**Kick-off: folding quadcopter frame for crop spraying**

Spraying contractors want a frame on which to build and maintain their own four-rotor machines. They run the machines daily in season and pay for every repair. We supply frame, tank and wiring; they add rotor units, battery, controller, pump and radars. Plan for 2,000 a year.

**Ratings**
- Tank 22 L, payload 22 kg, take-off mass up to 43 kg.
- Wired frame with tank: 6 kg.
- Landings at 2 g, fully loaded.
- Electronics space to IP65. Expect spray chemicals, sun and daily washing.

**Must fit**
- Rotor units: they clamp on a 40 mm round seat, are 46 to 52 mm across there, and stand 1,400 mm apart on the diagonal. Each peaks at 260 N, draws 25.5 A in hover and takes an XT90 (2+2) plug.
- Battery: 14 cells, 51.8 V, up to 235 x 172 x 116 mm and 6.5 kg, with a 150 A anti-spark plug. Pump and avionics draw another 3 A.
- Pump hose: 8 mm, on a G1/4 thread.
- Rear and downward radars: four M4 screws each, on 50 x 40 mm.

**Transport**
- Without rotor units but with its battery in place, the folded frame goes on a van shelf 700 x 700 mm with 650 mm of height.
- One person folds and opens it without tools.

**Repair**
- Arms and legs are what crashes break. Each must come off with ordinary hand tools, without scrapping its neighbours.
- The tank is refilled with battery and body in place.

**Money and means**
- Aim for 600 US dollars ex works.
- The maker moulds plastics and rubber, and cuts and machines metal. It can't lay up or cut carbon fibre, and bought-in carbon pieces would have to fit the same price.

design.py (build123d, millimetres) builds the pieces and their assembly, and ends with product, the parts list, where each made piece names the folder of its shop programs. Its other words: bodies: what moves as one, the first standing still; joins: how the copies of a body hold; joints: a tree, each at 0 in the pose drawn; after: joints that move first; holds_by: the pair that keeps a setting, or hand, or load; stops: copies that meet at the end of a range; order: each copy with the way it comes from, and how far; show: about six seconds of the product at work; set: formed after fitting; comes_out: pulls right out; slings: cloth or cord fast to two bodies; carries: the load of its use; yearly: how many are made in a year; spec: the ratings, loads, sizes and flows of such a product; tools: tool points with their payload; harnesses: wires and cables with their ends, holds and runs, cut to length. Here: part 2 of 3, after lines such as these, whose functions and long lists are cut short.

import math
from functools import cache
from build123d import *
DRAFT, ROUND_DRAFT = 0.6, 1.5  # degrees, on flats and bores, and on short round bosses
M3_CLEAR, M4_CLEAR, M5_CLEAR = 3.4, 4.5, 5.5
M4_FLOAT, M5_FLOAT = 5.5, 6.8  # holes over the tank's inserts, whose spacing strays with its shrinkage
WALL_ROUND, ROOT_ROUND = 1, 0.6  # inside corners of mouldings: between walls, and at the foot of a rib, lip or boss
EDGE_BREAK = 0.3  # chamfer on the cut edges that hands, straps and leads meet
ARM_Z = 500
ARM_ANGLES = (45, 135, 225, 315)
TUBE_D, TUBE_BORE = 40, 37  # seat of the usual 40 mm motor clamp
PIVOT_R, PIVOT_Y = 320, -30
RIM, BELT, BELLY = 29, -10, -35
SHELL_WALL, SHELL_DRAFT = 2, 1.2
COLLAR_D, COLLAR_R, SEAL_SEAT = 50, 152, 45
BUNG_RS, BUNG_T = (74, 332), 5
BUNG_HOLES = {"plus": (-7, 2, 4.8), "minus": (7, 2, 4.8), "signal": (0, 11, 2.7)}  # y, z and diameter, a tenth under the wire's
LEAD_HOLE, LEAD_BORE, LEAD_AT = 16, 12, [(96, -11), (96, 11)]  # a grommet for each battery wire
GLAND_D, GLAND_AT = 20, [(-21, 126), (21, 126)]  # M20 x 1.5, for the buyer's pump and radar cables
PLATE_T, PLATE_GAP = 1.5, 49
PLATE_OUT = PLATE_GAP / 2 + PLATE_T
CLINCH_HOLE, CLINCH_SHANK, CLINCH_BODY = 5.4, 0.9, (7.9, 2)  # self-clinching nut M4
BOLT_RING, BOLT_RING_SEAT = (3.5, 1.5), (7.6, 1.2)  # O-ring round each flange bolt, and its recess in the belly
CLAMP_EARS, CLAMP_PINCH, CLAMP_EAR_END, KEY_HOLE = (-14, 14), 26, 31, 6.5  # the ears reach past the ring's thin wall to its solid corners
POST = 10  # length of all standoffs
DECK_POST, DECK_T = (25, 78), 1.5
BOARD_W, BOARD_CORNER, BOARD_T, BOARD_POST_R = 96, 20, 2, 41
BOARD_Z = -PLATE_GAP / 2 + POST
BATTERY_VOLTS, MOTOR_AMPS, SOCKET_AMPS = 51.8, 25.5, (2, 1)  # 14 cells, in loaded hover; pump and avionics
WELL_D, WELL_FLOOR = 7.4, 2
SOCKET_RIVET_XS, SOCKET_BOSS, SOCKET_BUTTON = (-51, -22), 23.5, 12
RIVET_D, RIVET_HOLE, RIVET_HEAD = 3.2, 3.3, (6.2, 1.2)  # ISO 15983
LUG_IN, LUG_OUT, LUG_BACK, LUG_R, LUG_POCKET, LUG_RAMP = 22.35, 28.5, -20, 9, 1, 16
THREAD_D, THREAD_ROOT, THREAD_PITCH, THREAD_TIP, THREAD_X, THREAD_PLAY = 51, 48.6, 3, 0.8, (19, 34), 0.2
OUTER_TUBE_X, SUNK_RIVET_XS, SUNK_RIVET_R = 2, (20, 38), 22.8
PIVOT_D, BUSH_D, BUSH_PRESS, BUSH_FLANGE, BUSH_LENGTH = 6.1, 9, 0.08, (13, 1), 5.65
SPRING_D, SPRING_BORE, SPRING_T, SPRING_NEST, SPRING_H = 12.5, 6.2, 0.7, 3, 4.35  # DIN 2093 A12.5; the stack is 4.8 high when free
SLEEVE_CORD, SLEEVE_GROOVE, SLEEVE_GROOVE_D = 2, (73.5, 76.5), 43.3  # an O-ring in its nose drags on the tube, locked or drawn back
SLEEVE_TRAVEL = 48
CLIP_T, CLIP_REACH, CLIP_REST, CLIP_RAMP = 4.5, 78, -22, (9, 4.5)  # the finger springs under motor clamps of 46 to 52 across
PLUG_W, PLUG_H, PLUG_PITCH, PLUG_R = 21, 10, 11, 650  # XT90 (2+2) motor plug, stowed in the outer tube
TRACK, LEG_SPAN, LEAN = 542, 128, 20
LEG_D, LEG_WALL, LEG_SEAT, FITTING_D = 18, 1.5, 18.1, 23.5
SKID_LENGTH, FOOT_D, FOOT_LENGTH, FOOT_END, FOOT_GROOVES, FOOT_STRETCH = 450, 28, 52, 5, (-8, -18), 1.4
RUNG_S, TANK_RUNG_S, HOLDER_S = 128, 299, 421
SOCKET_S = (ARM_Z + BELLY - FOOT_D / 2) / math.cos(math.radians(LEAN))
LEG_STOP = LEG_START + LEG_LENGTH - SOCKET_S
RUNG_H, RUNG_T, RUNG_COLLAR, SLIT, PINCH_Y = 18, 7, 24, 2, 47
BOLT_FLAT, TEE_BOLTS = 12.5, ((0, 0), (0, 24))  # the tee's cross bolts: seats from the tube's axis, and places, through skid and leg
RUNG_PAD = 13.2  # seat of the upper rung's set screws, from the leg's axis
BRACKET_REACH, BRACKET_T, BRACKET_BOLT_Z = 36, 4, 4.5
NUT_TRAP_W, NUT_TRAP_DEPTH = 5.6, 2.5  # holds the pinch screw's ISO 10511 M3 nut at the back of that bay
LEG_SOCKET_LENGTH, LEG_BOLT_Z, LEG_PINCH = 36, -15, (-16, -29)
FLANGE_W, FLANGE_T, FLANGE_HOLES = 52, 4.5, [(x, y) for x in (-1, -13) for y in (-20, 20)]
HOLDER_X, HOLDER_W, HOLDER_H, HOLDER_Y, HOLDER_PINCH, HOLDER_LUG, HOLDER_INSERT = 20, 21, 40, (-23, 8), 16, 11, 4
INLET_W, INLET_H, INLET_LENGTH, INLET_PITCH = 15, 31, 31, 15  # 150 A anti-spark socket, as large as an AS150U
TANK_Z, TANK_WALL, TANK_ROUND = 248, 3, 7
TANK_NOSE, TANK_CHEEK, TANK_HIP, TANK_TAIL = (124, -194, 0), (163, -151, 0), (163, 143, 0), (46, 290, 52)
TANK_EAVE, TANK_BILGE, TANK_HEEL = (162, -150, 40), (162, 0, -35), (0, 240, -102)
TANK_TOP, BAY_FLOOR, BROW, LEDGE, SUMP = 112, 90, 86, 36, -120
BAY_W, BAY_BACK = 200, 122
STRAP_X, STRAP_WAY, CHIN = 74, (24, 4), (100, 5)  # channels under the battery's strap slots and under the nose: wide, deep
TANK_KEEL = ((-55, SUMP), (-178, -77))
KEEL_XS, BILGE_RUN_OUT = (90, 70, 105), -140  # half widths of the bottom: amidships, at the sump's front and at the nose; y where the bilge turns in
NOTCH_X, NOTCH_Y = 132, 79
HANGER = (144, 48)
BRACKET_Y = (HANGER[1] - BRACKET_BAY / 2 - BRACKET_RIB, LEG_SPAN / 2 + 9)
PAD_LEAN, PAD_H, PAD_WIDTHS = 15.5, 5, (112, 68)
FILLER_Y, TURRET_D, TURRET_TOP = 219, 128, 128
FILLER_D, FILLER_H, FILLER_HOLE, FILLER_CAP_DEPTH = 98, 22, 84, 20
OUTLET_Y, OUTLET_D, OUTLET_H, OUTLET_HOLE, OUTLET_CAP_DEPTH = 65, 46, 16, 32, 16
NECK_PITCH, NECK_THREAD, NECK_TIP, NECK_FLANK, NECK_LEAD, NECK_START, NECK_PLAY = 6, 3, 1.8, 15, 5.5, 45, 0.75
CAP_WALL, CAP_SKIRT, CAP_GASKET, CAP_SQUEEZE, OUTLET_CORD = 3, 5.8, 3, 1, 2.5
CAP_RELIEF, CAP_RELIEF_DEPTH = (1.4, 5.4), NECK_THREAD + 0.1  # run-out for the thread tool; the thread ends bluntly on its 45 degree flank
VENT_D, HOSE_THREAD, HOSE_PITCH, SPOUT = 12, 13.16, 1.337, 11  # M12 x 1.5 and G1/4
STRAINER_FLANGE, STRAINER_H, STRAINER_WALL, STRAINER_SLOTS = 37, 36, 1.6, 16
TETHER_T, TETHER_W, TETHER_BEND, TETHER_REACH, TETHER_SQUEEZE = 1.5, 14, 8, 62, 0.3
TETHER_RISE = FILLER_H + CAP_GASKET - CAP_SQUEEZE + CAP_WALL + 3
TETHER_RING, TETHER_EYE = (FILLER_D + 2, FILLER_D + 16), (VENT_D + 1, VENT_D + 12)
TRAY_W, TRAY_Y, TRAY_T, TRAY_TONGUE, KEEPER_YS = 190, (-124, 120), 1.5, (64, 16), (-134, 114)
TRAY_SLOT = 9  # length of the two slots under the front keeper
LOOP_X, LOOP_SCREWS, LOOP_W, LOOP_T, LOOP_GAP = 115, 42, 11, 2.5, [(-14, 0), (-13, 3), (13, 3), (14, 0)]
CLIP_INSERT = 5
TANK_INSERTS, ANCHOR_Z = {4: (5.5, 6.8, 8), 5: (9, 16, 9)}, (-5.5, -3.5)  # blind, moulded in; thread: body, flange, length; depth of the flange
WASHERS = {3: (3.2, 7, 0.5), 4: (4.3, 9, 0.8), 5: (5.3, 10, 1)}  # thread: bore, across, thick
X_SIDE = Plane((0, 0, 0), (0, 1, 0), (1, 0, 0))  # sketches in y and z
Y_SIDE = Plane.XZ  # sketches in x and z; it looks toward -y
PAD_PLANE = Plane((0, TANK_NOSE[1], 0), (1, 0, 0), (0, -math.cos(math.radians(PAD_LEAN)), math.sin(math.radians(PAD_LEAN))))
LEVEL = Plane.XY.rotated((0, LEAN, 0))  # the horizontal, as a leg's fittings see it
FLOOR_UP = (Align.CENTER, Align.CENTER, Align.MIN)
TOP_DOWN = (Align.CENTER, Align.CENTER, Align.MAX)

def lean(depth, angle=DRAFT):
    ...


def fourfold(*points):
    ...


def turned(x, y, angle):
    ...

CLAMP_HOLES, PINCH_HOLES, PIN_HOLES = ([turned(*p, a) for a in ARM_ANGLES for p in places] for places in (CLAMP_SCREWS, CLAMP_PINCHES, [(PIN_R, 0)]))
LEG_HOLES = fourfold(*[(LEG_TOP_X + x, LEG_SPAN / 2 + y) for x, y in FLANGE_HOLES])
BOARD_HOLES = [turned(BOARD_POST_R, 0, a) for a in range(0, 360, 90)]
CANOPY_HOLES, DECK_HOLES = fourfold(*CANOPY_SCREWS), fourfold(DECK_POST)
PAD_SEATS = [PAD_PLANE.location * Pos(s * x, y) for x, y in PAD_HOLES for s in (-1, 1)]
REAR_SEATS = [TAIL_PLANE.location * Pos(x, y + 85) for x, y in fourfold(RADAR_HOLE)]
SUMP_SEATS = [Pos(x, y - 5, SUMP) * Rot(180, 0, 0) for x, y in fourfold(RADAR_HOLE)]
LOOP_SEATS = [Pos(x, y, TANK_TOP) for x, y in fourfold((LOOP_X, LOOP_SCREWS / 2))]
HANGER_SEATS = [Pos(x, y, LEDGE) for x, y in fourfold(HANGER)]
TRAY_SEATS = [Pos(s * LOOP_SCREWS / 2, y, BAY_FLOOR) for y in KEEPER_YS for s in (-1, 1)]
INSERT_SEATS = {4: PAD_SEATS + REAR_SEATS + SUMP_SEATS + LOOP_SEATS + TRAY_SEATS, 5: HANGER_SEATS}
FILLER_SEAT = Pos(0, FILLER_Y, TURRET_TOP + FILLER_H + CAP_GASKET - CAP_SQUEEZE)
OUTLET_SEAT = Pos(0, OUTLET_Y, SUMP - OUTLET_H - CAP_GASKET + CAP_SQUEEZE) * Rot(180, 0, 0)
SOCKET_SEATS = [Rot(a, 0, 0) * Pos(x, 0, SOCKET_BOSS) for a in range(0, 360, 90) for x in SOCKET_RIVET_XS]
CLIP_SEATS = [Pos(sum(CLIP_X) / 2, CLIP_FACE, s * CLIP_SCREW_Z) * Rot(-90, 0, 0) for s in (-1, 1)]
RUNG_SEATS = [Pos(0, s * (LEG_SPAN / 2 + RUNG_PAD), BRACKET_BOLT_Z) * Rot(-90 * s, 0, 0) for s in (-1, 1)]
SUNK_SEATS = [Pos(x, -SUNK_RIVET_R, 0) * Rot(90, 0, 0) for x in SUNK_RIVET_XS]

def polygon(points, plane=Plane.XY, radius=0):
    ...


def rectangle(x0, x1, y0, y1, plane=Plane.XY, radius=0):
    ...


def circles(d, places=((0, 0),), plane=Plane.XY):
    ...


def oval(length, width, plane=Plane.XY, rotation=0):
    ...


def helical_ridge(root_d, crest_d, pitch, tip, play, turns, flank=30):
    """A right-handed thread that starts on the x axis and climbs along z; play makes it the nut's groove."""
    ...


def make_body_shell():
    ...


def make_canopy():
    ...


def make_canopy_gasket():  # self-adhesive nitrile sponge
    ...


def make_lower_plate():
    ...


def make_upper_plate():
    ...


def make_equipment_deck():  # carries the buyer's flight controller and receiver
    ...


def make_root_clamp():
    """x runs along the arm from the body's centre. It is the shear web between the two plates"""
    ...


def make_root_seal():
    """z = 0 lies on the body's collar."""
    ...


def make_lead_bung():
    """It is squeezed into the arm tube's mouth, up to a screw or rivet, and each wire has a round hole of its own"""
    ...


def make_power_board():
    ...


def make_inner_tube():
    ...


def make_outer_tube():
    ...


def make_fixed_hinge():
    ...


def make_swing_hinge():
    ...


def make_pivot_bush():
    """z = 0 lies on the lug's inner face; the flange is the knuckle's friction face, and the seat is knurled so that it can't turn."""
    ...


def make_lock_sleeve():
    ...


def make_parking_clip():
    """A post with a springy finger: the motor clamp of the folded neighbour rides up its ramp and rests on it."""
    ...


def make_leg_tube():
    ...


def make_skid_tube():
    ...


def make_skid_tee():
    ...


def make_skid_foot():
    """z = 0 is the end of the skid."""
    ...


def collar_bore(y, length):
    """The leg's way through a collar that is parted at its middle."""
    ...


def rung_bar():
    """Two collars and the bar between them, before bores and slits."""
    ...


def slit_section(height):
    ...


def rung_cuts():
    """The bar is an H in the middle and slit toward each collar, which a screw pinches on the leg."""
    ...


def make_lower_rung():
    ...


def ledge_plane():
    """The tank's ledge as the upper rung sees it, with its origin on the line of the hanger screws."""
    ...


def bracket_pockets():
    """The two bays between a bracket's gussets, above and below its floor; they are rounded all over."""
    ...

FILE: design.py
def tank_rung_moulding():
    """The upper rung, with a gusseted bracket at each end from which the tank hangs."""
    with BuildPart() as rung:
        extrude(rectangle(-BRACKET_REACH, -RUNG_T / 2 + 1, *BRACKET_Y), RUNG_H / 2, both=True, taper=DRAFT)
        split(bisect_by=ledge_plane())
        split(bisect_by=Plane((-FITTING_D / 2, 0, RUNG_H / 2), z_dir=(0.08, 0, -1)))
        add(bracket_pockets(), mode=Mode.SUBTRACT)
        # the nut drops into its trap, and stands on a corner in line with the screw
        trap = Plane((-RUNG_T / 2, PINCH_Y, BRACKET_BOLT_Z - NUT_TRAP_W / math.sqrt(3)))
        extrude(rectangle(-2 * NUT_TRAP_DEPTH, 0, -NUT_TRAP_W / 2, NUT_TRAP_W / 2, trap), RUNG_H / 2, taper=-DRAFT, mode=Mode.SUBTRACT)
        mirror(about=Plane.XZ)
        add(rung_bar())
        fillet(rung.edges(Select.NEW).filter_by_position(Axis.Y, -BRACKET_Y[0] - 1, BRACKET_Y[0] + 1), WALL_ROUND)
        for s in (-1, 1):
            extrude(rectangle(-3.5, 3.5, s * LEG_SPAN / 2, s * (LEG_SPAN / 2 + RUNG_PAD)), RUNG_H / 2, both=True, taper=DRAFT)
        add(rung_cuts(), mode=Mode.SUBTRACT)
    return rung.part


def make_tank_rung():
    with BuildPart() as rung:
        add(tank_rung_moulding())
        extrude(circles(M3_CLEAR, [(s * PINCH_Y, BRACKET_BOLT_Z) for s in (-1, 1)], X_SIDE), RUNG_T, both=True, mode=Mode.SUBTRACT)
        with Locations(*RUNG_SEATS):
            Hole(4 / 2, HOLDER_INSERT + 1)
        extrude(circles(M5_FLOAT, [(0, s * HANGER[1]) for s in (-1, 1)], ledge_plane()), BRACKET_T, mode=Mode.SUBTRACT)
    return rung.part


def leg_socket_pocket():
    """Cores the pinch lug from the flange"""
    with BuildPart() as pocket:
        extrude(rectangle(LEG_PINCH[0] - 2, -FITTING_D / 2, -1.2, 1.2, Plane.XY.offset(-8)), 20, taper=-1)
    return pocket.part


def leg_socket_moulding():
    """The origin is where the leg's axis meets the belly."""
    seat, bottom, stop = LEG_SEAT / 2, -LEG_SOCKET_LENGTH, LEG_STOP
    mouth, base = seat - 0.2, Plane.XY.offset(bottom)
    with BuildPart() as socket:
        extrude(circles(FITTING_D, plane=base), LEG_SOCKET_LENGTH + 12, taper=-1)
        extrude(rectangle(LEG_PINCH[0] - 4, 0, -RUNG_T / 2, RUNG_T / 2, base), LEG_SOCKET_LENGTH + 12, taper=-DRAFT)
        split(bisect_by=LEVEL, keep=Keep.BOTTOM)
        half = [(13.5, 12), (7, FLANGE_W / 2), (-20, FLANGE_W / 2), (-23, 12)]
        outline = half + [(x, -y) for x, y in half[::-1]]
        loft([polygon(outline, LEVEL, 5), polygon([(0.98 * x + lean(FLANGE_T, LEAN), 0.995 * y) for x, y in outline], LEVEL.offset(-FLANGE_T), 5)], ruled=True)
        revolve(polygon([(0, bottom), (mouth + 0.7, bottom), (mouth, bottom + 0.9), (mouth - lean(stop - bottom), stop), (seat - 1.3, stop), (seat - 1, 12), (0, 12)], X_SIDE), Axis.Z, mode=Mode.SUBTRACT)
        extrude(rectangle(LEG_PINCH[0] - 6, 0, -SLIT / 2 - 0.2, SLIT / 2 + 0.2, base), LEG_SOCKET_LENGTH - 12, taper=DRAFT, mode=Mode.SUBTRACT)
        add(leg_socket_pocket(), mode=Mode.SUBTRACT)
    return socket.part


def make_leg_socket():
    seat, bottom = LEG_SEAT / 2, -LEG_SOCKET_LENGTH
    with BuildPart() as socket:
        add(leg_socket_moulding())
        revolve(polygon([(0, bottom), (seat, bottom), (seat, LEG_STOP), (0, LEG_STOP + lean(seat, 31))], X_SIDE), Axis.Z, mode=Mode.SUBTRACT)  # drilled true
        extrude(circles(M4_CLEAR, FLANGE_HOLES, LEVEL), -FLANGE_T, mode=Mode.SUBTRACT)
        extrude(circles(M3_CLEAR, [LEG_PINCH, (0, LEG_BOLT_Z)], Y_SIDE), FITTING_D, both=True, mode=Mode.SUBTRACT)
    return socket.part


def socket_holder_moulding():
    front, back = HOLDER_Y
    mouth = Plane((HOLDER_X, back - 3, 0), (1, 0, 0), (0, -1, 0))
    with BuildPart() as holder:
        extrude(circles(FITTING_D), RUNG_COLLAR / 2, both=True, taper=ROUND_DRAFT)
        extrude(rectangle(-HOLDER_LUG / 2, HOLDER_LUG / 2, 0, HOLDER_PINCH + 5), RUNG_H / 2, both=True, taper=DRAFT)
        extrude(rectangle(HOLDER_X - HOLDER_W / 2, HOLDER_X + HOLDER_W / 2, front, back, radius=1.5), HOLDER_H / 2, both=True, taper=DRAFT)
        with Locations(mouth):
            with GridLocations(HOLDER_W, HOLDER_H, 2, 2):
                Box(5, 5, 80, rotation=(0, 0, 45), mode=Mode.SUBTRACT)
        add(collar_bore(0, RUNG_COLLAR), mode=Mode.SUBTRACT)
        extrude(slit_section(RUNG_COLLAR / 2), -HOLDER_PINCH - 6, mode=Mode.SUBTRACT)
        extrude(oval(INLET_H, INLET_W, mouth, 90), back - front, taper=-DRAFT, mode=Mode.SUBTRACT)
        extrude(oval(INLET_H - 3, INLET_W - 3, mouth, 90), -3, mode=Mode.SUBTRACT)
    return holder.part


def make_socket_holder():
    with BuildPart() as holder:
        add(socket_holder_moulding())
        extrude(circles(M3_CLEAR, [(HOLDER_PINCH, 0)], X_SIDE), HOLDER_LUG / 2, both=True, mode=Mode.SUBTRACT)
        extrude(circles(4, [(HOLDER_X, 0)]), -HOLDER_H, mode=Mode.SUBTRACT)  # insert for the socket's set screw
    return holder.part


# ---------------------------------------------------------------- tank


def tank_facets():
    """Three points on each flat of the right side and the middle."""
    nose, cheek, hip, tail, eave, bilge = TANK_NOSE, TANK_CHEEK, TANK_HIP, TANK_TAIL, TANK_EAVE, TANK_BILGE
    sides = [(cheek, hip, eave), (cheek, hip, bilge),  # flanks
             (nose, cheek, eave), (nose, cheek, (135, -179, -51)),  # front corners
             (hip, tail, (161, 143, 60)), (hip, tail, (159, 143, -60)),  # rear corners
             (eave, (eave[0], 0, eave[2]), (130, 0, TANK_TOP)), (eave, (118, -170, BAY_FLOOR), (130, -122, TANK_TOP)),  # shoulders
             ((eave[0], 136, eave[2]), (130, 128, TANK_TOP), (62, 258, 76)),
             (bilge, (bilge[0], 1, bilge[2]), (KEEL_XS[0], 0, SUMP)),  # bilges, full enough to leave air over 22 litres
             ((bilge[0], BILGE_RUN_OUT, bilge[2]), (KEEL_XS[1], *TANK_KEEL[0]), (KEEL_XS[2], *TANK_KEEL[1]))]
    profile = [(nose[1], 0), (nose[1] + lean(BROW, PAD_LEAN), BROW), (-88, TANK_TOP), (135, TANK_TOP), (tail[1] - 1, 68), tail[1:],
               TANK_HEEL[1:], (105, SUMP), *TANK_KEEL]
    return sides, [((0, *a), (1, *a), (0, *b)) for a, b in zip(profile, profile[1:] + profile[:1])]


def tank_recess(x0, x1, y0, y1, floor):
    with BuildPart() as recess:
        wide = math.copysign(lean(100, 2.5), x1 - x0)
        extrude(rectangle(x0 - wide, x1 + wide, -y1 - abs(wide), -y0 + abs(wide), Plane.XY.offset(floor + 100).reverse()), 100, taper=2.5)
        fillet(recess.edges().filter_by_position(Axis.Z, floor - 1, floor + 60), TANK_ROUND + 2)
    return recess.part


@cache
def tank_core():
    """The tank's flats, set in by the radius of its edges."""
    r, (low, high) = TANK_ROUND, PAD_WIDTHS
    sides, middle = tank_facets()
    with BuildPart() as core:
        Box(400, 700, 300)
        for points in sides + [[(-x, y, z) for x, y, z in facet] for facet in sides] + middle:
            a, b, c = map(Vector, points)
            normal = (b - a).cross(c - a).normalized()
            normal *= math.copysign(1, normal.dot(a))
            split(bisect_by=Plane(a - normal * r, z_dir=normal), keep=Keep.BOTTOM)
        # battery bay, open to the front
        add(tank_recess(-BAY_W / 2 - r, BAY_W / 2 + r, -250, BAY_BACK + r, BAY_FLOOR - r), mode=Mode.SUBTRACT)
        # notches for the legs
        for s in (-1, 1):
            add(tank_recess(s * (NOTCH_X - r), s * 200, -NOTCH_Y - r, NOTCH_Y + r, LEDGE - r), mode=Mode.SUBTRACT)
        # the front is sunk on both sides of the accessory pad
        for s in (-1, 1):
            field = polygon([(s * low / 2, 5), (s * 200, 5), (s * 200, 130), (s * high / 2, 130)], PAD_PLANE.offset(-PAD_H - r))
            extrude(field, 14, taper=-35, mode=Mode.SUBTRACT)
        # ways for the battery's straps, which drain to the front
        for s in (-1, 1):
            floor = Plane.XY.offset(BAY_FLOOR - r - STRAP_WAY[1])
            half = STRAP_WAY[0] / 2 + lean(r, 22.5)
            extrude(rectangle(s * STRAP_X - half, s * STRAP_X + half, -250, BAY_BACK - 14, floor), STRAP_WAY[1] + 1, taper=-45, mode=Mode.SUBTRACT)
        # channel under the nose
        aft, fore = (Vector(0, *p) for p in TANK_KEEL)
        half, low = CHIN[0] / 2 + lean(r, 22.5), -r - CHIN[1]
        extrude(polygon([(-half, low), (half, low), (half + 6, low + 6), (-half - 6, low + 6)], Plane(aft, (-1, 0, 0), fore - aft)), 200, both=True, mode=Mode.SUBTRACT)
    return core.part


def neck_thread(d, turns, play=0):
    """The named turns on a neck, counted down from the face of its cap."""
    ridge = Rot(0, 0, NECK_START) * helical_ridge(d, d + 2 * NECK_THREAD, NECK_PITCH, NECK_TIP, play, 1, NECK_FLANK)
    return [Pos(0, 0, -NECK_LEAD - k * NECK_PITCH) * ridge for k in turns]


def insert_room(thread):
    """An insert of the tank, filled solid."""
    body, flange, length = TANK_INSERTS[thread]
    with BuildPart() as room:
        extrude(circles(body), -length)
        revolve(rectangle(0, flange / 2, *ANCHOR_Z, Y_SIDE), Axis.Z)
    return room.part


def insert_boss(thread, wall):
    """The tank's wall as it builds up round an insert."""
    body, flange, length = TANK_INSERTS[thread]
    stem, rim = body / 2 + wall, flange / 2 + wall
    with BuildPart() as boss:
        with BuildSketch(Y_SIDE):
            for r, low in ((stem, -length), (rim, ANCHOR_Z[0])):
                add(rectangle(-r, r, low - wall, wall, radius=wall))
            Polygon((0, 0), (0, -length - 1), (stem - 0.3, -length - 1), (rim - 1, ANCHOR_Z[0] - 2), (rim - 0.3, -wall - 1.5), (rim + 2.4, 0), align=None)
            split(bisect_by=Plane.YZ)
        revolve(axis=Axis.Z)
    return boss.part


@cache
def tank_form(wall):
    """The tank filled solid, less wall all round."""
    r = TANK_ROUND - wall
    with BuildPart() as form:
        add(tank_core())
        offset(amount=r, kind=Kind.ARC)
        with BuildPart() as turret:
            with Locations((0, FILLER_Y, TURRET_TOP - wall)):
                Cone(TURRET_D / 2 + 3 - wall, TURRET_D / 2 - wall, 72, align=TOP_DOWN)
            fillet(turret.edges().sort_by(Axis.Z)[-1], r)
        fillet(form.edges(Select.NEW), wall + 1)
        with Locations((0, FILLER_Y, TURRET_TOP + FILLER_H - wall)):
            Cylinder(FILLER_D / 2 - wall, FILLER_H + 5, align=TOP_DOWN)
        fillet(form.edges(Select.NEW), wall + 0.4)
        with Locations((0, OUTLET_Y, SUMP - OUTLET_H + wall)):
            Cylinder(OUTLET_D / 2 - wall, OUTLET_H + 5, align=FLOOR_UP)
        fillet(form.edges(Select.NEW), wall + 0.4)
        if wall:
            fillet(form.edges().sort_by(Axis.Z)[-1], wall - 1)
        # the wall runs round each insert, so that none is wetted
        for thread, seats in INSERT_SEATS.items():
            room = insert_boss(thread, wall) if wall else insert_room(thread)
            with Locations(*seats):
                add(room, mode=Mode.SUBTRACT)
    return form.part


def tank_outside():
    with BuildPart() as outside:
        add(tank_form(0))
        for seat, d in ((FILLER_SEAT, FILLER_D), (OUTLET_SEAT, OUTLET_D)):
            for turn in neck_thread(d, (1,)):
                add(seat * turn, clean=False)
    return outside.part


def make_tank():
    with BuildPart() as tank:
        add(tank_outside())
        add(tank_form(TANK_WALL), mode=Mode.SUBTRACT)
        with Locations((0, FILLER_Y, TURRET_TOP + FILLER_H)):
            Hole(FILLER_HOLE / 2, 2 * TANK_WALL)
        with Locations((0, OUTLET_Y, SUMP - OUTLET_H)):
            Hole(OUTLET_HOLE / 2, 2 * TANK_WALL)
    return tank.part


def cap_shell(d, depth, ribs, boss_d, boss_h, pilot_d):
    """A ribbed screw cap as moulded; z = 0 is the face that presses the gasket."""
    bore, outer, boss, pilot = d / 2 + NECK_PLAY, d / 2 + CAP_SKIRT, boss_d / 2, pilot_d / 2
    with BuildPart() as cap:
        revolve(polygon([(pilot - 0.3, boss_h), (boss, boss_h), (boss + 0.3, CAP_WALL), (outer - 1.5, CAP_WALL), (outer, CAP_WALL - 1.5), (outer + 0.4, -depth),
                         (bore + NECK_THREAD + 0.2, -depth), (bore + 0.3, NECK_THREAD - 1 - depth), (bore, 0), (pilot, 0)], Y_SIDE), Axis.Z)
        with BuildSketch(Plane.XY.offset(-depth)):
            with PolarLocations(outer + 0.6, ribs):
                Rectangle(2.6, 2.8)
        extrude(amount=depth + 1, taper=1)
    return cap.part


def threaded_cap(moulding, d, depth, hole_d):
    (near, far), root = CAP_RELIEF, d / 2 + NECK_PLAY + CAP_RELIEF_DEPTH
    with BuildPart() as cap:
        add(moulding)
        Hole(hole_d / 2)
        revolve(polygon([(d / 2, -near), (root, -near), (root, -far), (d / 2, d / 2 - root - far)], Y_SIDE), Axis.Z, mode=Mode.SUBTRACT)
        for turn in neck_thread(d, range(math.ceil(depth / NECK_PITCH + 0.5)), NECK_PLAY):
            add(split(turn, Plane.XY.offset(-CAP_RELIEF[0] - 1), Keep.BOTTOM, Mode.PRIVATE), mode=Mode.SUBTRACT, clean=False)
    return cap.part


def filler_cap_moulding():
    with BuildPart() as cap:
        add(cap_shell(FILLER_D, FILLER_CAP_DEPTH, 32, VENT_D + 7, CAP_WALL + 3, VENT_D - 2.4))
        with BuildSketch(Plane.XY.offset(CAP_WALL)):
            Circle(FILLER_D / 2)
            Circle(FILLER_D / 2 - 6, mode=Mode.SUBTRACT)
            with PolarLocations(27, 3, 30):
                Rectangle(38, 10)
        extrude(amount=1)
    return cap.part


def make_filler_cap():
    return threaded_cap(filler_cap_moulding(), FILLER_D, FILLER_CAP_DEPTH, VENT_D)


def make_filler_gasket():  # sponge, which a hand on the cap can squeeze by a third
    with BuildPart() as gasket:
        revolve(rectangle(FILLER_HOLE / 2, FILLER_D / 2 + NECK_PLAY + 0.5, 0, CAP_GASKET, Y_SIDE), Axis.Z)
    return gasket.part


def make_cap_tether():  # a ring that turns on the neck, and an eye that is the vent's gasket
    t, reach = TETHER_T, TETHER_REACH + TETHER_BEND
    with BuildPart() as tether:
        with BuildSketch(X_SIDE) as strap:
            Polygon((0, 0), (reach + t, 0), (reach + t, TETHER_RISE + t), (0, TETHER_RISE + t), (0, TETHER_RISE), (reach, TETHER_RISE), (reach, t), (0, t), align=None)
            fillet(strap.vertices().group_by(Axis.X)[1], TETHER_BEND)
            fillet(strap.vertices().group_by(Axis.X)[-1], TETHER_BEND + t)
        extrude(amount=TETHER_W / 2, both=True)
        for (inside, outside), z in ((TETHER_RING, 0), (TETHER_EYE, TETHER_RISE)):
            extrude(circles(outside, plane=Plane.XY.offset(z)), t)
            extrude(circles(inside, plane=Plane.XY.offset(z)), t, mode=Mode.SUBTRACT)
    return tether.part


def strainer_keys(d):
    return circles(d, [turned(STRAINER_FLANGE / 2 - 1.4, 0, a) for a in range(0, 360, 90)])


def outlet_cap_moulding():
    with BuildPart() as cap:
        add(cap_shell(OUTLET_D, OUTLET_CAP_DEPTH, 12, HOSE_THREAD + 6, SPOUT, HOSE_THREAD - 2))
        extrude(strainer_keys(2.8), -1.2)
    return cap.part


def make_outlet_cap():
    return threaded_cap(outlet_cap_moulding(), OUTLET_D, OUTLET_CAP_DEPTH, HOSE_THREAD)


def strainer_cone(wall):
    return polygon([(0, 0), (OUTLET_HOLE / 2 - 1 - wall, 0), (OUTLET_HOLE / 2 - 6 - wall, STRAINER_H - wall), (0, STRAINER_H - wall)], Y_SIDE)


def make_strainer():  # a slotted cone that stands up into the sump
    flange = CAP_GASKET - CAP_SQUEEZE
    with BuildPart() as strainer:
        revolve(strainer_cone(0), Axis.Z)
        with BuildSketch(Plane.XY.offset(flange + TANK_WALL)):
            with PolarLocations(OUTLET_HOLE / 2 - 3.5, STRAINER_SLOTS, 10):
                Rectangle(9, 1)
        extrude(amount=STRAINER_H, taper=-DRAFT, mode=Mode.SUBTRACT)
        extrude(circles(STRAINER_FLANGE), flange)
        extrude(strainer_keys(3), flange, mode=Mode.SUBTRACT)
        revolve(strainer_cone(STRAINER_WALL), Axis.Z, mode=Mode.SUBTRACT)
    return strainer.part


def make_battery_plate():
    """The pack lies flat on it, between two keepers whose screws hold the plate."""
    (front, back), (width, length) = TRAY_Y, TRAY_TONGUE
    half = [(width / 2, front - length), (width / 2 + length, front), (TRAY_W / 2, front), (TRAY_W / 2, back)]
    with BuildPart() as plate:
        with BuildSketch():
            add(polygon(half + [(-x, y) for x, y in half[::-1]], radius=6))
            for s in (-1, 1):
                with Locations(*[(s * 33, 15 * k - 70) for k in range(11)]):  # herringbone vents
                    SlotOverall(44, 5, rotation=s * 35, mode=Mode.SUBTRACT)
                with Locations((s * STRAP_X, (front + back) / 2)):  # slots for the battery's straps
                    with GridLocations(11, 78, 2, 3):
                        SlotOverall(36, 4, rotation=90, mode=Mode.SUBTRACT)
        extrude(amount=TRAY_T)
        chamfer(plate.faces().filter_by(Plane.XY).edges(), EDGE_BREAK)
        with BuildSketch():  # the rear screws locate the plate; the front ones follow the tank's length in slots
            with GridLocations(LOOP_SCREWS, 1, 2, 1):
                with Locations((0, KEEPER_YS[1])):
                    Circle(M4_FLOAT / 2)
                with Locations((0, KEEPER_YS[0])):
                    SlotOverall(TRAY_SLOT, M4_FLOAT, rotation=90)
        extrude(amount=TRAY_T, mode=Mode.SUBTRACT)
    return plate.part


def make_strap_loop():
    half = [(40, 0), (40, LOOP_T), (16.5, LOOP_T), (14.5, 3 + LOOP_T)]
    with BuildPart() as loop:
        extrude(polygon(half + [(-y, z) for y, z in half[::-1]] + LOOP_GAP, X_SIDE), 8, both=True)
        extrude(oval(LOOP_SCREWS + LOOP_W, LOOP_W, rotation=90), 8, taper=2, mode=Mode.INTERSECT)
        with BuildSketch():
            with GridLocations(1, LOOP_SCREWS, 1, 2):
                SlotOverall(M4_FLOAT, M4_CLEAR, rotation=90)
        extrude(amount=LOOP_T, mode=Mode.SUBTRACT)
    return loop.part


# ---------------------------------------------------------------- bought parts

BUTTON_HEADS = {3: (5.7, 1.65, 2), 4: (7.6, 2.2, 2.5), 6: (10.5, 3.3, 4)}  # ISO 7380: across, high, key
CAP_HEADS = {4: (7, 4, 3), 5: (8.5, 5, 4)}  # ISO 4762
LOCK_NUTS = {3: (5.5, 2.4, 4), 6: (10, 5.2, 7)}  # ISO 10511: flats, hexagon, overall


def hexagon(flats, z=0):
    with BuildSketch(Plane.XY.offset(z)) as sketch:
        RegularPolygon(flats / 2, 6, major_radius=False)
    return sketch.sketch


def screw(d, length, heads=BUTTON_HEADS):
    across, high, key = heads[d]
    head = [(across / 2, 0.2 * high), (0.4 * across, 0.65 * high), (0.25 * across, high)] if heads is BUTTON_HEADS else [(across / 2, 0.9 * high), (0.45 * across, high)]
    with BuildPart() as part:
        revolve(polygon([(0, -length), (0.4 * d, -length), (d / 2, 0.12 * d - length), (d / 2, 0), (across / 2, 0), *head, (0, high)], Y_SIDE), Axis.Z)
        extrude(hexagon(key, high), -0.6 * high, mode=Mode.SUBTRACT)
    return part.part


def set_screw(d, length):
    with BuildPart() as part:
        Cylinder(d / 2, length, align=TOP_DOWN)
        extrude(hexagon(d / 2), -2, mode=Mode.SUBTRACT)
    return part.part


def blind_rivet(seat_r, bore=TUBE_BORE):
    """As set, from a seat at this radius through a tube's wall."""
    (across, high), shank, grip = RIVET_HEAD, RIVET_D / 2, seat_r - bore / 2
    with BuildPart() as part:
        revolve(polygon([(0, -0.5), (0.95, -0.5), (0.95, high), (1.6, high), (2.5, 0.7 * high), (across / 2, 0.3), (across / 2, 0), (shank, 0),
                         *[(r, -grip - r * r / bore) for r in (shank, 2.4)], (2.5, -grip - 1.2), (shank, -grip - 2.4), (0, -grip - 2.8)], Y_SIDE), Axis.Z)
    return part.part


def lock_nut(d):
    flats, body, high = LOCK_NUTS[d]
    with BuildPart() as part:
        extrude(hexagon(flats), body)
        Cylinder(0.47 * flats, high, align=FLOOR_UP)
        Hole(d / 2)
    return part.part


def ring(inside, outside, z0, z1):
    with BuildPart() as part:
        revolve(rectangle(inside / 2, outside / 2, z0, z1, Y_SIDE), Axis.Z)
    return part.part


def insert(d, length):
    return ring(d, d + 1, -length, 0)


def washer(d):
    bore, across, thick = WASHERS[d]
    return ring(bore, across, 0, thick)


def o_ring(bore, cord):
    with BuildPart() as part:
        Torus((bore + cord) / 2, cord / 2)
    return part.part


def tank_insert(thread):
    with BuildPart() as part:
        add(insert_room(thread))
        extrude(circles(thread), 1.2 - TANK_INSERTS[thread][2], mode=Mode.SUBTRACT)
    return part.part


def make_clinch_nut():
    with BuildPart() as part:
        extrude(circles(CLINCH_BODY[0]), CLINCH_BODY[1])
        extrude(circles(CLINCH_HOLE), -CLINCH_SHANK)
        Hole(4 / 2)
    return part.part


def make_pivot_spring():
    bore, rim, nest, middle = SPRING_BORE / 2, SPRING_D / 2, SPRING_NEST * SPRING_T, SPRING_H / 2
    with BuildPart() as part:
        revolve(polygon([(bore, 0), (rim, middle - nest), (rim, middle + nest), (bore, SPRING_H), (bore, SPRING_H - nest), (rim - 0.3, middle), (bore, nest)], Y_SIDE), Axis.Z)
    return part.part


def make_standoff():
    with BuildPart() as part:
        extrude(hexagon(5.5), POST)
        Hole(3 / 2)
    return part.part


def make_grommet():
    """Its coned inner lip leads it through the floor."""
    bore, seat, rim = LEAD_BORE / 2, LEAD_HOLE / 2, LEAD_HOLE / 2 + 2
    with BuildPart() as part:
        revolve(polygon([(bore, -2), (rim, -2), (rim, 0), (seat, 0), (seat, SHELL_WALL), (seat + 1.5, SHELL_WALL), (seat - 0.3, SHELL_WALL + 3), (bore, SHELL_WALL + 3)], Y_SIDE), Axis.Z)
    return part.part


def make_cable_gland():
    """z = 0 lies on the wall; it comes with a blanking pin in its seal."""
    with BuildPart() as part:
        extrude(hexagon(24), 4)
        extrude(hexagon(24, 7), 10)
        revolve(polygon([(6.5, -8), (GLAND_D / 2, -8), (GLAND_D / 2, 17), (11.5, 17), (11, 21), (8.5, 24), (6, 24), (6, 25.5), (0, 25.5), (0, 12), (6.5, 12)], Y_SIDE), Axis.Z)
        extrude(circles(13), 12, mode=Mode.SUBTRACT)
    return part.part


def make_gland_nut():
    with BuildPart() as part:
        extrude(hexagon(26), 5)
        Hole(GLAND_D / 2)
    return part.part


def make_battery_socket():
    """z = 0 is its back, with the solder cups."""
    with BuildPart() as part:
        extrude(oval(INLET_H, INLET_W, rotation=90), INLET_LENGTH)
        extrude(oval(INLET_H - 4, INLET_W - 4, Plane.XY.offset(INLET_LENGTH), 90), -14, mode=Mode.SUBTRACT)
        extrude(circles(7, [(0, s * INLET_PITCH / 2) for s in (-1, 1)]), INLET_LENGTH - 3)
        extrude(circles(1, fourfold((2.5, 1.3))), INLET_LENGTH - 7)
    return part.part


def make_motor_plug():
    """x = 0 is its back, with the solder cups; one end of the nose is bevelled as its key."""
    w, h = PLUG_W / 2, PLUG_H / 2
    with BuildPart() as part:
        extrude(rectangle(-w, w, -h, h, X_SIDE), 20)
        extrude(polygon([(1 - w, 1 - h), (w - 3.5, 1 - h), (w - 1, -1.5), (w - 1, 1.5), (w - 3.5, h - 1), (1 - w, h - 1)], X_SIDE), 30)
        extrude(circles(4.5, [(s * PLUG_PITCH / 2, 0) for s in (-1, 1)], X_SIDE.offset(30)), -10, mode=Mode.SUBTRACT)
    return part.part


def make_vent():
    with BuildPart() as part:
        extrude(hexagon(17), 3)
        Cylinder(8, 6, align=FLOOR_UP)
        Cylinder(VENT_D / 2, 9, align=TOP_DOWN)
        Cylinder(3, 9, align=TOP_DOWN, mode=Mode.SUBTRACT)
        Cylinder(1.5, 5, align=FLOOR_UP, mode=Mode.SUBTRACT)
        extrude(circles(1.5, [(0, 4)], X_SIDE), 9, both=True, mode=Mode.SUBTRACT)
    return part.part


def make_hose_fitting():
    with BuildPart() as part:
        extrude(hexagon(17), 6)
        Cylinder(7, 18, align=FLOOR_UP)
        Cylinder(HOSE_THREAD / 2, 9, align=TOP_DOWN)
        Hole(3)
        extrude(circles(8, plane=Plane.XY.offset(2)), 16, mode=Mode.SUBTRACT)
    return part.part


# ---------------------------------------------------------------- places

BODY, TANK = Pos(0, 0, ARM_Z), Pos(0, 0, TANK_Z)
ARMS = [BODY * Rot(0, 0, a) for a in ARM_ANGLES]
HINGES = [arm * Pos(PIVOT_R, 0, 0) for arm in ARMS]
PIVOTS = [hinge * Pos(0, PIVOT_Y, 0) for hinge in HINGES]
PLUGS = [arm * Pos(PLUG_R, 0, (PLUG_H - math.sqrt(TUBE_BORE ** 2 - PLUG_W ** 2)) / 2) for arm in ARMS]
SIDES = [Rot(0, 0, a) * Pos(TRACK / 2, 0, FOOT_D / 2) * Rot(0, -LEAN, 0) for a in (0, 180)]
LEGS = [side * Pos(0, s * LEG_SPAN / 2, 0) for side in SIDES for s in (-1, 1)]
PINCHES = [side * Pos(0, s * PINCH_Y, z) for side in SIDES for z in (RUNG_S, TANK_RUNG_S + BRACKET_BOLT_Z) for s in (-1, 1)]
HOLDER = LEGS[0] * Pos(0, 0, HOLDER_S)
LOOPS = [TANK * Pos(s * LOOP_X, 0, TANK_TOP) for s in (-1, 1)] + [TANK * Pos(0, y, BAY_FLOOR + TRAY_T) * Rot(0, 0, 90) for y in KEEPER_YS]
FILLER = TANK * Pos(0, FILLER_Y, TURRET_TOP)
OUTLET = TANK * Pos(OUTLET_SEAT.position)
UP, DOWN, OUTWARD, INWARD, FORE, AFT = Rot(0, 0, 0), Rot(180, 0, 0), Rot(0, 90, 0), Rot(0, -90, 0), Rot(90, 0, 0), Rot(-90, 0, 0)
INLET = HOLDER * Pos(HOLDER_X, HOLDER_Y[1] - 3, 0) * FORE
PIVOT_SEAT = LUG_IN + BUSH_LENGTH
WELL_SEAT = PLATE_OUT + POST + WELL_FLOOR
LEG_BOLT_SEAT = FITTING_D / 2 + lean(LEG_SOCKET_LENGTH + LEG_BOLT_Z + 2, 1)
LEG_PINCH_SEAT = RUNG_T / 2 + lean(LEG_SOCKET_LENGTH + LEG_PINCH[1])

if __name__ == "__main__":
    clamp, seal, standoff, plug = make_root_clamp(), make_root_seal(), make_standoff(), make_motor_plug()
    inner_tube, outer_tube, fixed_hinge, swing_hinge = make_inner_tube(), make_outer_tube(), make_fixed_hinge(), make_swing_hinge()
    bush, sleeve, clip, loop = make_pivot_bush(), make_lock_sleeve(), make_parking_clip(), make_strap_loop()
    leg_tube, skid, tee, foot = make_leg_tube(), make_skid_tube(), make_skid_tee(), make_skid_foot()
    lower_rung, tank_rung, leg_socket = make_lower_rung(), make_tank_rung(), make_leg_socket()
    hinge_rivet, tube_rivet, rung_insert = blind_rivet(SOCKET_BOSS), blind_rivet(SUNK_RIVET_R), insert(3, HOLDER_INSERT)
    m3x5, m3x6, m3x8, m3x10, m3x12, m3x16, m3x30 = (screw(3, length) for length in (5, 6, 8, 10, 12, 16, 30))
    m4x8, m4x10, m4x20, m6x70 = screw(4, 8), screw(4, 10), screw(4, 20, CAP_HEADS), screw(6, 70)
    m5x10, m5x12, m5x25 = (screw(5, length, CAP_HEADS) for length in (10, 12, 25))
    nut3, nut6, clinch, grub = lock_nut(3), lock_nut(6), make_clinch_nut(), set_screw(3, 6)
    insert3, insert4, insert5 = insert(3, CLIP_INSERT), tank_insert(4), tank_insert(5)
    washer3, washer4, washer5 = (washer(d) for d in WASHERS)
    spring, bolt_ring, sleeve_ring = make_pivot_spring(), o_ring(*BOLT_RING), o_ring(TUBE_D, SLEEVE_CORD)
    bung, grommet, gland, gland_nut = make_lead_bung(), make_grommet(), make_cable_gland(), make_gland_nut()
    assembly = Compound(children=[
        BODY * make_body_shell(),  # Body shell-1
        BODY * make_canopy(),  # Canopy-1
        BODY * Pos(0, 0, RIM) * make_canopy_gasket(),  # Canopy gasket-1
        BODY * Pos(0, 0, -PLATE_OUT) * make_lower_plate(),  # Lower plate-1
        BODY * Pos(0, 0, PLATE_GAP / 2) * make_upper_plate(),  # Upper plate-1
        BODY * Pos(0, 0, PLATE_OUT + POST) * make_equipment_deck(),  # Equipment deck-1
        BODY * Pos(0, 0, BOARD_Z) * make_power_board(),  # Power board-1
        *[BODY * Pos(x, y, BELLY) * grommet for x, y in LEAD_AT],  # Grommet
        *[BODY * Pos(x, y, BELLY) * DOWN * gland for x, y in GLAND_AT],  # Cable gland

        *[BODY * Pos(x, y, BELLY + SHELL_WALL) * gland_nut for x, y in GLAND_AT],  # Gland nut
        *[arm * clamp for arm in ARMS],  # Root clamp
        *[BODY * Pos(x, y) * way * Pos(0, 0, PLATE_OUT) * m5x10 for way in (DOWN, UP) for x, y in CLAMP_HOLES],  # Clamp bolt
        *[BODY * Pos(x, y, CLAMP_EARS[1]) * m5x25 for x, y in PINCH_HOLES],  # Clamp pinch screw
        *[BODY * Pos(x, y, PLATE_OUT) * m5x10 for x, y in PIN_HOLES],  # Tube locating screw
        *[BODY * Pos(x, y, PLATE_OUT) * standoff for x, y in CANOPY_HOLES + DECK_HOLES],  # Standoff
        *[BODY * Pos(x, y, PLATE_GAP / 2) * DOWN * m3x5 for x, y in CANOPY_HOLES + DECK_HOLES],  # Standoff screw
        *[BODY * Pos(x, y, WELL_SEAT) * washer3 for x, y in CANOPY_HOLES],  # Sealing washer
        *[BODY * Pos(x, y, WELL_SEAT + WASHERS[3][2]) * m3x8 for x, y in CANOPY_HOLES],  # Canopy screw
        *[BODY * Pos(x, y, PLATE_OUT + POST + DECK_T) * m3x6 for x, y in DECK_HOLES],  # Deck screw
        *[BODY * Pos(x, y, -PLATE_GAP / 2) * standoff for x, y in BOARD_HOLES],  # Board post
        *[BODY * Pos(x, y, -PLATE_OUT) * DOWN * m3x6 for x, y in BOARD_HOLES],  # Post screw
        *[BODY * Pos(x, y, BOARD_Z + BOARD_T) * m3x6 for x, y in BOARD_HOLES],  # Board screw
        *[arm * Pos(COLLAR_R, 0, 0) * OUTWARD * seal for arm in ARMS],  # Root seal
        *[hinge * inner_tube for hinge in HINGES],  # Inner tube
        *[arm * X_SIDE.offset(r).location * bung for r in BUNG_RS for arm in ARMS],  # Lead bung
        *[hinge * fixed_hinge for hinge in HINGES],  # Fixed hinge
        *[hinge * seat * hinge_rivet for hinge in HINGES for seat in SOCKET_SEATS],  # Hinge rivet
        *[pivot * way * Pos(0, 0, LUG_IN) * bush for pivot in PIVOTS for way in (UP, DOWN)],  # Pivot bush
        *[pivot * Pos(0, 0, PIVOT_SEAT) * m6x70 for pivot in PIVOTS],  # Pivot bolt
        *[pivot * Pos(0, 0, -PIVOT_SEAT) * DOWN * spring for pivot in PIVOTS],  # Pivot spring
        *[pivot * Pos(0, 0, -PIVOT_SEAT - SPRING_H) * DOWN * nut6 for pivot in PIVOTS],  # Pivot nut
        *[hinge * swing_hinge for hinge in HINGES],  # Swing hinge
        *[hinge * outer_tube for hinge in HINGES],  # Outer tube
        *[hinge * seat * tube_rivet for hinge in HINGES for seat in SUNK_SEATS],  # Tube rivet
        *[hinge * sleeve for hinge in HINGES],  # Lock sleeve
        *[hinge * Pos(sum(SLEEVE_GROOVE) / 2, 0, 0) * OUTWARD * sleeve_ring for hinge in HINGES],  # Sleeve O-ring
        *[place * plug for place in PLUGS],  # Motor plug
        *[hinge * clip for hinge in HINGES],  # Parking clip
        *[hinge * seat * insert3 for hinge in HINGES for seat in CLIP_SEATS],  # Clip insert
        *[hinge * seat * Pos(0, 0, CLIP_T) * m3x10 for hinge in HINGES for seat in CLIP_SEATS],  # Clip screw
        *[leg * Pos(0, 0, SOCKET_S) * leg_socket for leg in LEGS],  # Leg socket
        *[BODY * Pos(x, y, BELLY - FLANGE_T - WASHERS[4][2]) * DOWN * m4x20 for x, y in LEG_HOLES],  # Flange bolt
        *[BODY * Pos(x, y, BELLY + BOLT_RING_SEAT[1] / 2) * bolt_ring for x, y in LEG_HOLES],  # Flange O-ring
        *[BODY * Pos(x, y, BELLY - FLANGE_T) * DOWN * washer4 for x, y in LEG_HOLES],  # Flange washer
        *[BODY * Pos(x, y, -PLATE_GAP / 2) * clinch for x, y in LEG_HOLES],  # Flange nut
        *[leg * Rot(0, 0, turn) * leg_tube for leg, turn in zip(LEGS, 2 * (180, 0))],  # Leg tube
        *[leg * Pos(0, -LEG_BOLT_SEAT, SOCKET_S + LEG_BOLT_Z) * FORE * m3x30 for leg in LEGS],  # Leg bolt
        *[leg * Pos(0, LEG_BOLT_SEAT, SOCKET_S + LEG_BOLT_Z) * AFT * nut3 for leg in LEGS],  # Leg nut
        *[leg * Pos(LEG_PINCH[0], -LEG_PINCH_SEAT, SOCKET_S + LEG_PINCH[1]) * FORE * m3x12 for leg in LEGS],  # Leg pinch screw
        *[leg * Pos(LEG_PINCH[0], LEG_PINCH_SEAT, SOCKET_S + LEG_PINCH[1]) * AFT * nut3 for leg in LEGS],  # Leg pinch nut
        *[side * Pos(0, 0, RUNG_S) * lower_rung for side in SIDES],  # Lower rung
        *[side * Pos(0, 0, TANK_RUNG_S) * tank_rung for side in SIDES],  # Tank rung
        *[pinch * Pos(RUNG_T / 2, 0, 0) * OUTWARD * m3x12 for pinch in PINCHES],  # Rung screw
        *[pinch * Pos(-RUNG_T / 2, 0, 0) * INWARD * nut3 for pinch in PINCHES],  # Rung nut
        *[side * Pos(0, 0, TANK_RUNG_S) * seat * rung_insert for side in SIDES for seat in RUNG_SEATS],  # Rung insert
        *[side * Pos(0, 0, TANK_RUNG_S) * seat * grub for side in SIDES for seat in RUNG_SEATS],  # Rung set screw
        *[leg * Pos(BOLT_FLAT, y, z) * OUTWARD * m3x30 for leg in LEGS for y, z in TEE_BOLTS],  # Cross bolt
        *[leg * Pos(-BOLT_FLAT, y, z) * INWARD * nut3 for leg in LEGS for y, z in TEE_BOLTS],  # Cross nut
        *[side * skid for side in SIDES],  # Skid tube
        *[leg * tee for leg in LEGS],  # Skid tee
        *[side * way * Pos(0, 0, SKID_LENGTH / 2) * foot for side in SIDES for way in (FORE, AFT)],  # Skid foot
        HOLDER * make_socket_holder(),  # Socket holder-1
        HOLDER * Pos(HOLDER_LUG / 2, HOLDER_PINCH, 0) * OUTWARD * m3x16,  # Holder screw-1
        HOLDER * Pos(-HOLDER_LUG / 2, HOLDER_PINCH, 0) * INWARD * nut3,  # Holder nut-1
        INLET * make_battery_socket(),  # Battery socket-1
        HOLDER * Pos(HOLDER_X, 0, -HOLDER_H / 2) * DOWN * insert(3, HOLDER_INSERT),  # Holder insert-1
        HOLDER * Pos(HOLDER_X, 0, -INLET_H / 2 - 6) * DOWN * grub,  # Holder set screw-1
        TANK * make_tank(),  # Tank-1
        *[TANK * seat * insert4 for seat in PAD_SEATS + REAR_SEATS + SUMP_SEATS],  # Pad insert
        *[TANK * seat * insert4 for seat in LOOP_SEATS + TRAY_SEATS],  # Loop insert
        *[TANK * seat * insert5 for seat in HANGER_SEATS],  # Tank insert
        *[TANK * seat * Pos(0, 0, 4) * washer5 for seat in HANGER_SEATS],  # Hanger washer
        *[TANK * seat * Pos(0, 0, 5) * m5x12 for seat in HANGER_SEATS],  # Hanger screw
        TANK * Pos(0, 0, BAY_FLOOR) * make_battery_plate(),  # Battery plate-1
        *[TANK * seat * Pos(0, 0, TRAY_T + LOOP_T) * m4x10 for seat in TRAY_SEATS],  # Plate screw
        *[place * loop for place in LOOPS],  # Strap loop
        *[TANK * seat * Pos(0, 0, LOOP_T) * m4x8 for seat in LOOP_SEATS],  # Loop screw
        TANK * FILLER_SEAT * make_filler_cap(),  # Filler cap-1
        FILLER * Pos(0, 0, FILLER_H - CAP_SQUEEZE) * make_filler_gasket(),  # Filler gasket-1
        FILLER * make_cap_tether(),  # Cap tether-1
        FILLER * Pos(0, 0, TETHER_RISE + TETHER_T - TETHER_SQUEEZE) * make_vent(),  # Vent-1
        TANK * OUTLET_SEAT * make_outlet_cap(),  # Outlet cap-1
        OUTLET * Pos(0, 0, (CAP_GASKET - CAP_SQUEEZE) / 2) * o_ring(STRAINER_FLANGE, OUTLET_CORD),  # Outlet O-ring-1
        OUTLET * make_strainer(),  # Strainer-1
        OUTLET * Pos(0, 0, -SPOUT) * DOWN * make_hose_fitting(),  # Hose fitting-1
    ])


# ---------------------------------------------------------------- product


def at(place, x=0, y=0, z=0):
    return [round(v, 3) for v in (place * Pos(x, y, z)).position]


def way(place, x=0, y=0, z=0):
    return [round(v, 6) for v in (place * Pos(x, y, z)).position - place.position]


def copies(name, count, group=0):
    """The copies of the group-th set of count."""
    return [f"{name}-{group * count + k + 1}" for k in range(count)]


def put(names, direction, travel, **more):
    return {"put": [names] if isinstance(names, str) else names, "from": direction, "travel": travel, **more}


def thread(male, d, pitch, start, end):
    return {"male": male, "d": d, "pitch": pitch, "from": start, "to": end}


def made(name, material, finish, **more):
    return {name: {"folder": name.lower().replace(" ", "_"), "material": material, "finish": finish, **more}}


ABOVE, BELOW = [0, 0, 1], [0, 0, -1]
MOULDED_INSERTS = copies("Pad insert", len(PAD_SEATS + REAR_SEATS + SUMP_SEATS)) + copies("Loop insert", len(LOOP_SEATS + TRAY_SEATS)) + copies("Tank insert", len(HANGER_SEATS))
UNLOCKED = SLEEVE_TRAVEL / THREAD_PITCH * 360
CAP_OFF = (FILLER_H + 3) / NECK_PITCH * 360
NYLON, TOUGH_NYLON, BLACK, ANODISED = "PA6-GF30", "PA6", "#2b2b2d plastic", "#2b2b2d anodised"
STAINLESS = {"material": "stainless steel 304", "finish": "stainless steel 304"}
TUBING = PLATE_SHEET = "aluminium 6061-T6"
LAMINATE = "phenolic laminate"


def inner_arm_steps(k):
    hinge, n = HINGES[k], k + 1
    upper, lower = copies("Pivot bush", 2, k)
    return [{"group": f"inner arm {n}", "steps": [
        {"put": [f"Fixed hinge-{n}"]},
        {"put": [upper], "path": [[0, 0, -8], way(hinge, y=-25)]}, {"put": [lower], "path": [[0, 0, 8], way(hinge, y=-25)]},
        put(copies("Clip insert", 2, k), way(hinge, y=1), 12), put(f"Inner tube-{n}", way(hinge, x=-1), 60),
        *[put(copies("Hinge rivet", 2, 4 * k + i), way(hinge * seat, z=1), 20) for i, seat in enumerate(SOCKET_SEATS[::2])],
        put(f"Parking clip-{n}", way(hinge, y=1), 15), put(copies("Clip screw", 2, k), way(hinge, y=1), 15)]},
        put(f"@inner arm {n}", way(hinge, x=1), 100), {"put": [f"Lead bung-{n}"], "path": [way(hinge, x=-15), [0, 0, 60]]}]


def outer_arm_steps(k):
    hinge, n = HINGES[k], k + 1
    return [{"group": f"outer arm {n}", "steps": [
        {"put": [f"Swing hinge-{n}"]}, put(f"Outer tube-{n}", way(hinge, x=1), 70), put(copies("Tube rivet", 2, k), way(hinge, y=-1), 12),
        put(f"Lead bung-{n + 4}", way(hinge, x=-1), 30)]},
        {"group": f"sleeve {n}", "steps": [{"put": [f"Lock sleeve-{n}"]}, put(f"Sleeve O-ring-{n}", way(hinge, x=1), 10)]},
        put(f"@outer arm {n}", way(hinge, x=1), 70), put(f"Pivot bolt-{n}", ABOVE, 75), put(f"Pivot spring-{n}", BELOW, 15), put(f"Pivot nut-{n}", BELOW, 15),
        put(f"@sleeve {n}", way(hinge, x=1), 375, lead=THREAD_PITCH, at=at(hinge)), put(f"Motor plug-{n}", way(hinge, x=1), 90)]


def leg_frame_steps(k):
    side, n = SIDES[k], k + 1
    up, out, inward, fore, aft = way(side, z=1), way(side, x=1), way(side, x=-1), way(side, y=-1), way(side, y=1)
    holder = [put("Socket holder-1", up, 70), put("Holder screw-1", out, 30), put("Holder nut-1", inward, 12),
              put("Holder insert-1", way(side, z=-1), 12), put("Battery socket-1", fore, 35), put("Holder set screw-1", way(side, z=-1), 12)]
    return [{"group": f"tank rung {n}", "steps": [
        {"put": [f"Tank rung-{n}"]}, *[put(name, end, 12) for name, end in zip(copies("Rung insert", 2, k), (fore, aft))]]},
        {"group": f"leg frame {n}", "steps": [
        {"put": [f"Skid tube-{n}"]},
        *[put(name, end, 190) for piece in ("Skid tee", "Skid foot") for name, end in zip(copies(piece, 2, k), (fore, aft))],
        put(copies("Leg tube", 2, k), up, 30), put(f"Lower rung-{n}", up, 360), put(f"@tank rung {n}", up, 190),
        *[put(name, end, 20) for name, end in zip(copies("Rung set screw", 2, k), (fore, aft))], put(copies("Rung nut", 2, 2 * k + 1), up, 15),
        put(copies("Cross bolt", 4, k) + copies("Rung screw", 4, k), out, 35),
        {"put": copies("Cross nut", 4, k) + copies("Rung nut", 2, 2 * k), "path": [way(side, x=-6), way(side, z=15)]},
        *(holder if k == 0 else [])]},
        put(f"@leg frame {n}", way(side, z=-1), 40),
        put(copies("Leg bolt", 2, k) + copies("Leg pinch screw", 2, k), fore, 35), put(copies("Leg nut", 2, k) + copies("Leg pinch nut", 2, k), aft, 12)]


def motor_lead(k):
    """Threaded bare through both bungs with the arm folded, then soldered to its plug; it has slack for the fold, and for drawing the plug out of the tube."""
    arm, hinge, n = ARMS[k], HINGES[k], k + 1
    ends, holds, runs = {}, {}, []
    for wire, ref, pin, first, second in (("plus", 1, -1, 52, 310), ("minus", 2, 1, 52, 310), ("signal", 3, 0, 43, 300)):
        y, z, _ = BUNG_HOLES[wire]
        ends[f"{wire} pad"] = {"board": "Power board-1", "ref": f"W{n}{ref}", "out": ABOVE}
        ends[f"{wire} cup"] = {"on": f"Motor plug-{n}", "by": "solder", "at": at(PLUGS[k], y=pin * PLUG_PITCH / 2), "out": way(arm, x=-1), "row": ABOVE, "pitch": 2,
                               "fitted_in_place": True}
        for i, place in enumerate(("root", "outer")):
            holds[f"{wire} {place}"] = {"by": f"Lead bung-{n + 4 * i}", "at": at(arm, BUNG_RS[i] + BUNG_T / 2, y, z), "along": way(arm, x=1)}
        runs.append([f"{wire} pad", first, f"{wire} root", second, f"{wire} outer", 375, f"{wire} cup"])
    return {"name": f"Motor lead {n}", "after": f"Motor plug-{n}", "ends": ends, "holds": holds, "runs": runs,
            "wires": [["VBAT", "plus pad.1", "plus cup.1", "AWG10 red silicone", MOTOR_AMPS], ["GND", "minus pad.1", "minus cup.1", "AWG10 black silicone", MOTOR_AMPS]],
            "cables": [{"kind": "2x0.08 screened cable", "d": 3, "from": "signal pad", "to": "signal cup",
                        "cores": [[f"THROTTLE{n}", "1", "1", "white", 0.02], [f"RETURN{n}", "2", "2", "black", 0.02]]}]}


BATTERY_AMPS = 4 * MOTOR_AMPS + sum(SOCKET_AMPS)
POLES = ("plus", "minus")
BATTERY_LEAD = {
    "name": "Battery lead", "after": "Leg nut-4",
    "ends": {"socket": {"on": "Battery socket-1", "by": "solder", "at": at(INLET), "out": way(INLET, z=-1), "row": way(INLET, y=-1), "pitch": INLET_PITCH, "fitted_in_place": True},
             **{pole: {"board": "Power board-1", "ref": f"W{i + 1}", "out": ABOVE} for i, pole in enumerate(POLES)}},
    # each wire is sealed into its grommet with silicone
    "holds": {f"{pole} grommet": {"by": "glue", "on": f"Grommet-{i + 1}", "at": at(BODY, *LEAD_AT[i], BELLY + 1), "along": ABOVE} for i, pole in enumerate(POLES)},
    "runs": [["socket", length, f"{pole} grommet", 125, pole] for pole, length in zip(POLES, (100, 115))],
    "wires": [["VBAT", "socket.1", "plus.1", "AWG4 red silicone", BATTERY_AMPS], ["GND", "socket.2", "minus.1", "AWG4 black silicone", BATTERY_AMPS]]}

product = {
    "name": "Four-arm 22 L crop-spraying drone frame",
    "yearly": 2000,
    "pieces": {
        **made("Body shell", NYLON, BLACK),
        **made("Canopy", "PC-ABS", "#f2d21e plastic"),  # a UV-stabilised grade
        **made("Canopy gasket", "foam", "black rubber"),
        **made("Lower plate", PLATE_SHEET, ANODISED),
        **made("Upper plate", PLATE_SHEET, ANODISED),
        **made("Equipment deck", LAMINATE, "#232325 plastic"),
        **made("Power board", "FR4", "green plastic"),
        **made("Root clamp", TUBING, ANODISED),
        **made("Root seal", "rubber NBR", "black rubber"),
        **made("Inner tube", TUBING, ANODISED),
        **made("Lead bung", "rubber NBR", "black rubber"),
        **made("Outer tube", TUBING, "#303032 anodised"),
        **made("Fixed hinge", NYLON, BLACK),
        **made("Swing hinge", NYLON, BLACK),
        **made("Pivot bush", "brass C360", "brass"),
        **made("Lock sleeve", NYLON, BLACK),
        **made("Parking clip", TOUGH_NYLON, BLACK),
        **made("Leg socket", NYLON, BLACK),
        **made("Leg tube", TUBING, ANODISED),
        **made("Skid tube", TUBING, ANODISED),
        **made("Skid tee", NYLON, BLACK),
        **made("Skid foot", "rubber EPDM", "black rubber"),
        **made("Lower rung", NYLON, BLACK),
        **made("Tank rung", NYLON, BLACK),
        **made("Socket holder", NYLON, BLACK),
        **made("Tank", "HDPE", "#e4e4e4 plastic"),  # a translucent, UV-stabilised grade
        **made("Filler cap", "PP", BLACK),
        **made("Filler gasket", "foam", "black rubber"),  # closed-cell FKM sponge
        **made("Cap tether", "rubber EPDM", "black rubber"),
        **made("Outlet cap", "PP", BLACK),
        **made("Strainer", "PP", "white plastic"),
        **made("Battery plate", "aluminium 5052-H32", ANODISED),
        **made("Strap loop", NYLON, BLACK),
        # every screw without a locking nut is bought with a dry locking patch on its thread
        **{name: {"bought": size, **({} if "INSERT" in size else STAINLESS)} for size, names in {
            "ISO7380 M3x5": ["Standoff screw"],
            "ISO7380 M3x6": ["Deck screw", "Post screw", "Board screw"],
            "ISO7380 M3x8": ["Canopy screw"],
            "ISO7380 M3x10": ["Clip screw"],
            "ISO7380 M3x12": ["Leg pinch screw", "Rung screw"],  # tightened to 0.2 N m over the nut's running torque
            "ISO7380 M3x16": ["Holder screw"],
            "ISO7380 M3x30": ["Leg bolt", "Cross bolt"],
            "ISO7380 M4x8": ["Loop screw"],
            "ISO7380 M4x10": ["Plate screw"],
            "ISO7380 M6x70": ["Pivot bolt"],
            "ISO4762 M4x20": ["Flange bolt"],
            "ISO4762 M5x10": ["Clamp bolt", "Tube locating screw"],  # class 80, tightened to 6 N m
            "ISO4762 M5x12": ["Hanger screw"],
            "ISO4762 M5x25": ["Clamp pinch screw"],  # tightened to 3 N m
            "ISO4026 M3x6": ["Holder set screw", "Rung set screw"],
            "ISO10511 M3": ["Leg nut", "Leg pinch nut", "Rung nut", "Cross nut", "Holder nut"],
            "CLINCH M4": ["Flange nut"],
            "ISO7040 M6": ["Pivot nut"],
            "ISO7089 M4": ["Flange washer"],
            "ISO7089 M5": ["Hanger washer"],
            "INSERT M3x4": ["Holder insert", "Rung insert"],
            "INSERT M3x5": ["Clip insert"]}.items() for name in names},
        # the rivets' holes are run through hinge and tube together once these are bonded
        **{name: {"bought": f"blind rivet ISO 15983 3.2 x {length}", "set": True, "grams": 0.6, **STAINLESS} for name, length in (("Hinge rivet", 10), ("Tube rivet", 8))},
        **{name: {"bought": "hexagon standoff M3 x 10, tapped through, aluminium", "material": "aluminium 6061-T6", "finish": "red paint", "grams": 0.5,
                  "threads": [thread(False, 3, 0.5, [0, 0, 0], [0, 0, POST])]} for name in ("Standoff", "Board post")},
        **{name: {"bought": f"blind knurled rotomoulding insert M{d} with a {TANK_INSERTS[d][1]} mm anchor flange", "material": "brass C360", "finish": "brass", "grams": grams,
                  "threads": [thread(False, d, pitch, [0, 0, 0], [0, 0, 1.2 - TANK_INSERTS[d][2]])]}
           for name, d, pitch, grams in (("Pad insert", 4, 0.7, 1.1), ("Loop insert", 4, 0.7, 1.1), ("Tank insert", 5, 0.8, 5.9))},
        "Pivot spring": {"bought": "disc spring stack, 2 x 3 DIN 2093 A12.5", "material": "stainless spring steel 301", "finish": "stainless steel 304", "grams": 3},  # six loose discs
        "Sealing washer": {"bought": "NYLON M3", "finish": BLACK},
        "Flange O-ring": {"bought": "ORING {}x{}".format(*BOLT_RING), "material": "rubber NBR"},
        "Sleeve O-ring": {"bought": f"ORING {TUBE_D}x{SLEEVE_CORD}", "material": "rubber NBR"},
        "Outlet O-ring": {"bought": f"ORING {STRAINER_FLANGE}x{OUTLET_CORD}", "material": "rubber FKM"},
        "Grommet": {"bought": f"cable grommet for a {LEAD_HOLE} mm hole", "material": "rubber EPDM", "finish": "black rubber", "grams": 1.2},
        "Cable gland": {"bought": "cable gland M20x1.5, IP68, for 6 to 12 mm, with sealing ring and blanking pin", "material": "PA6", "finish": BLACK, "grams": 10,
                        "threads": [thread(True, GLAND_D, 1.5, [0, 0, 0], [0, 0, -8])]},
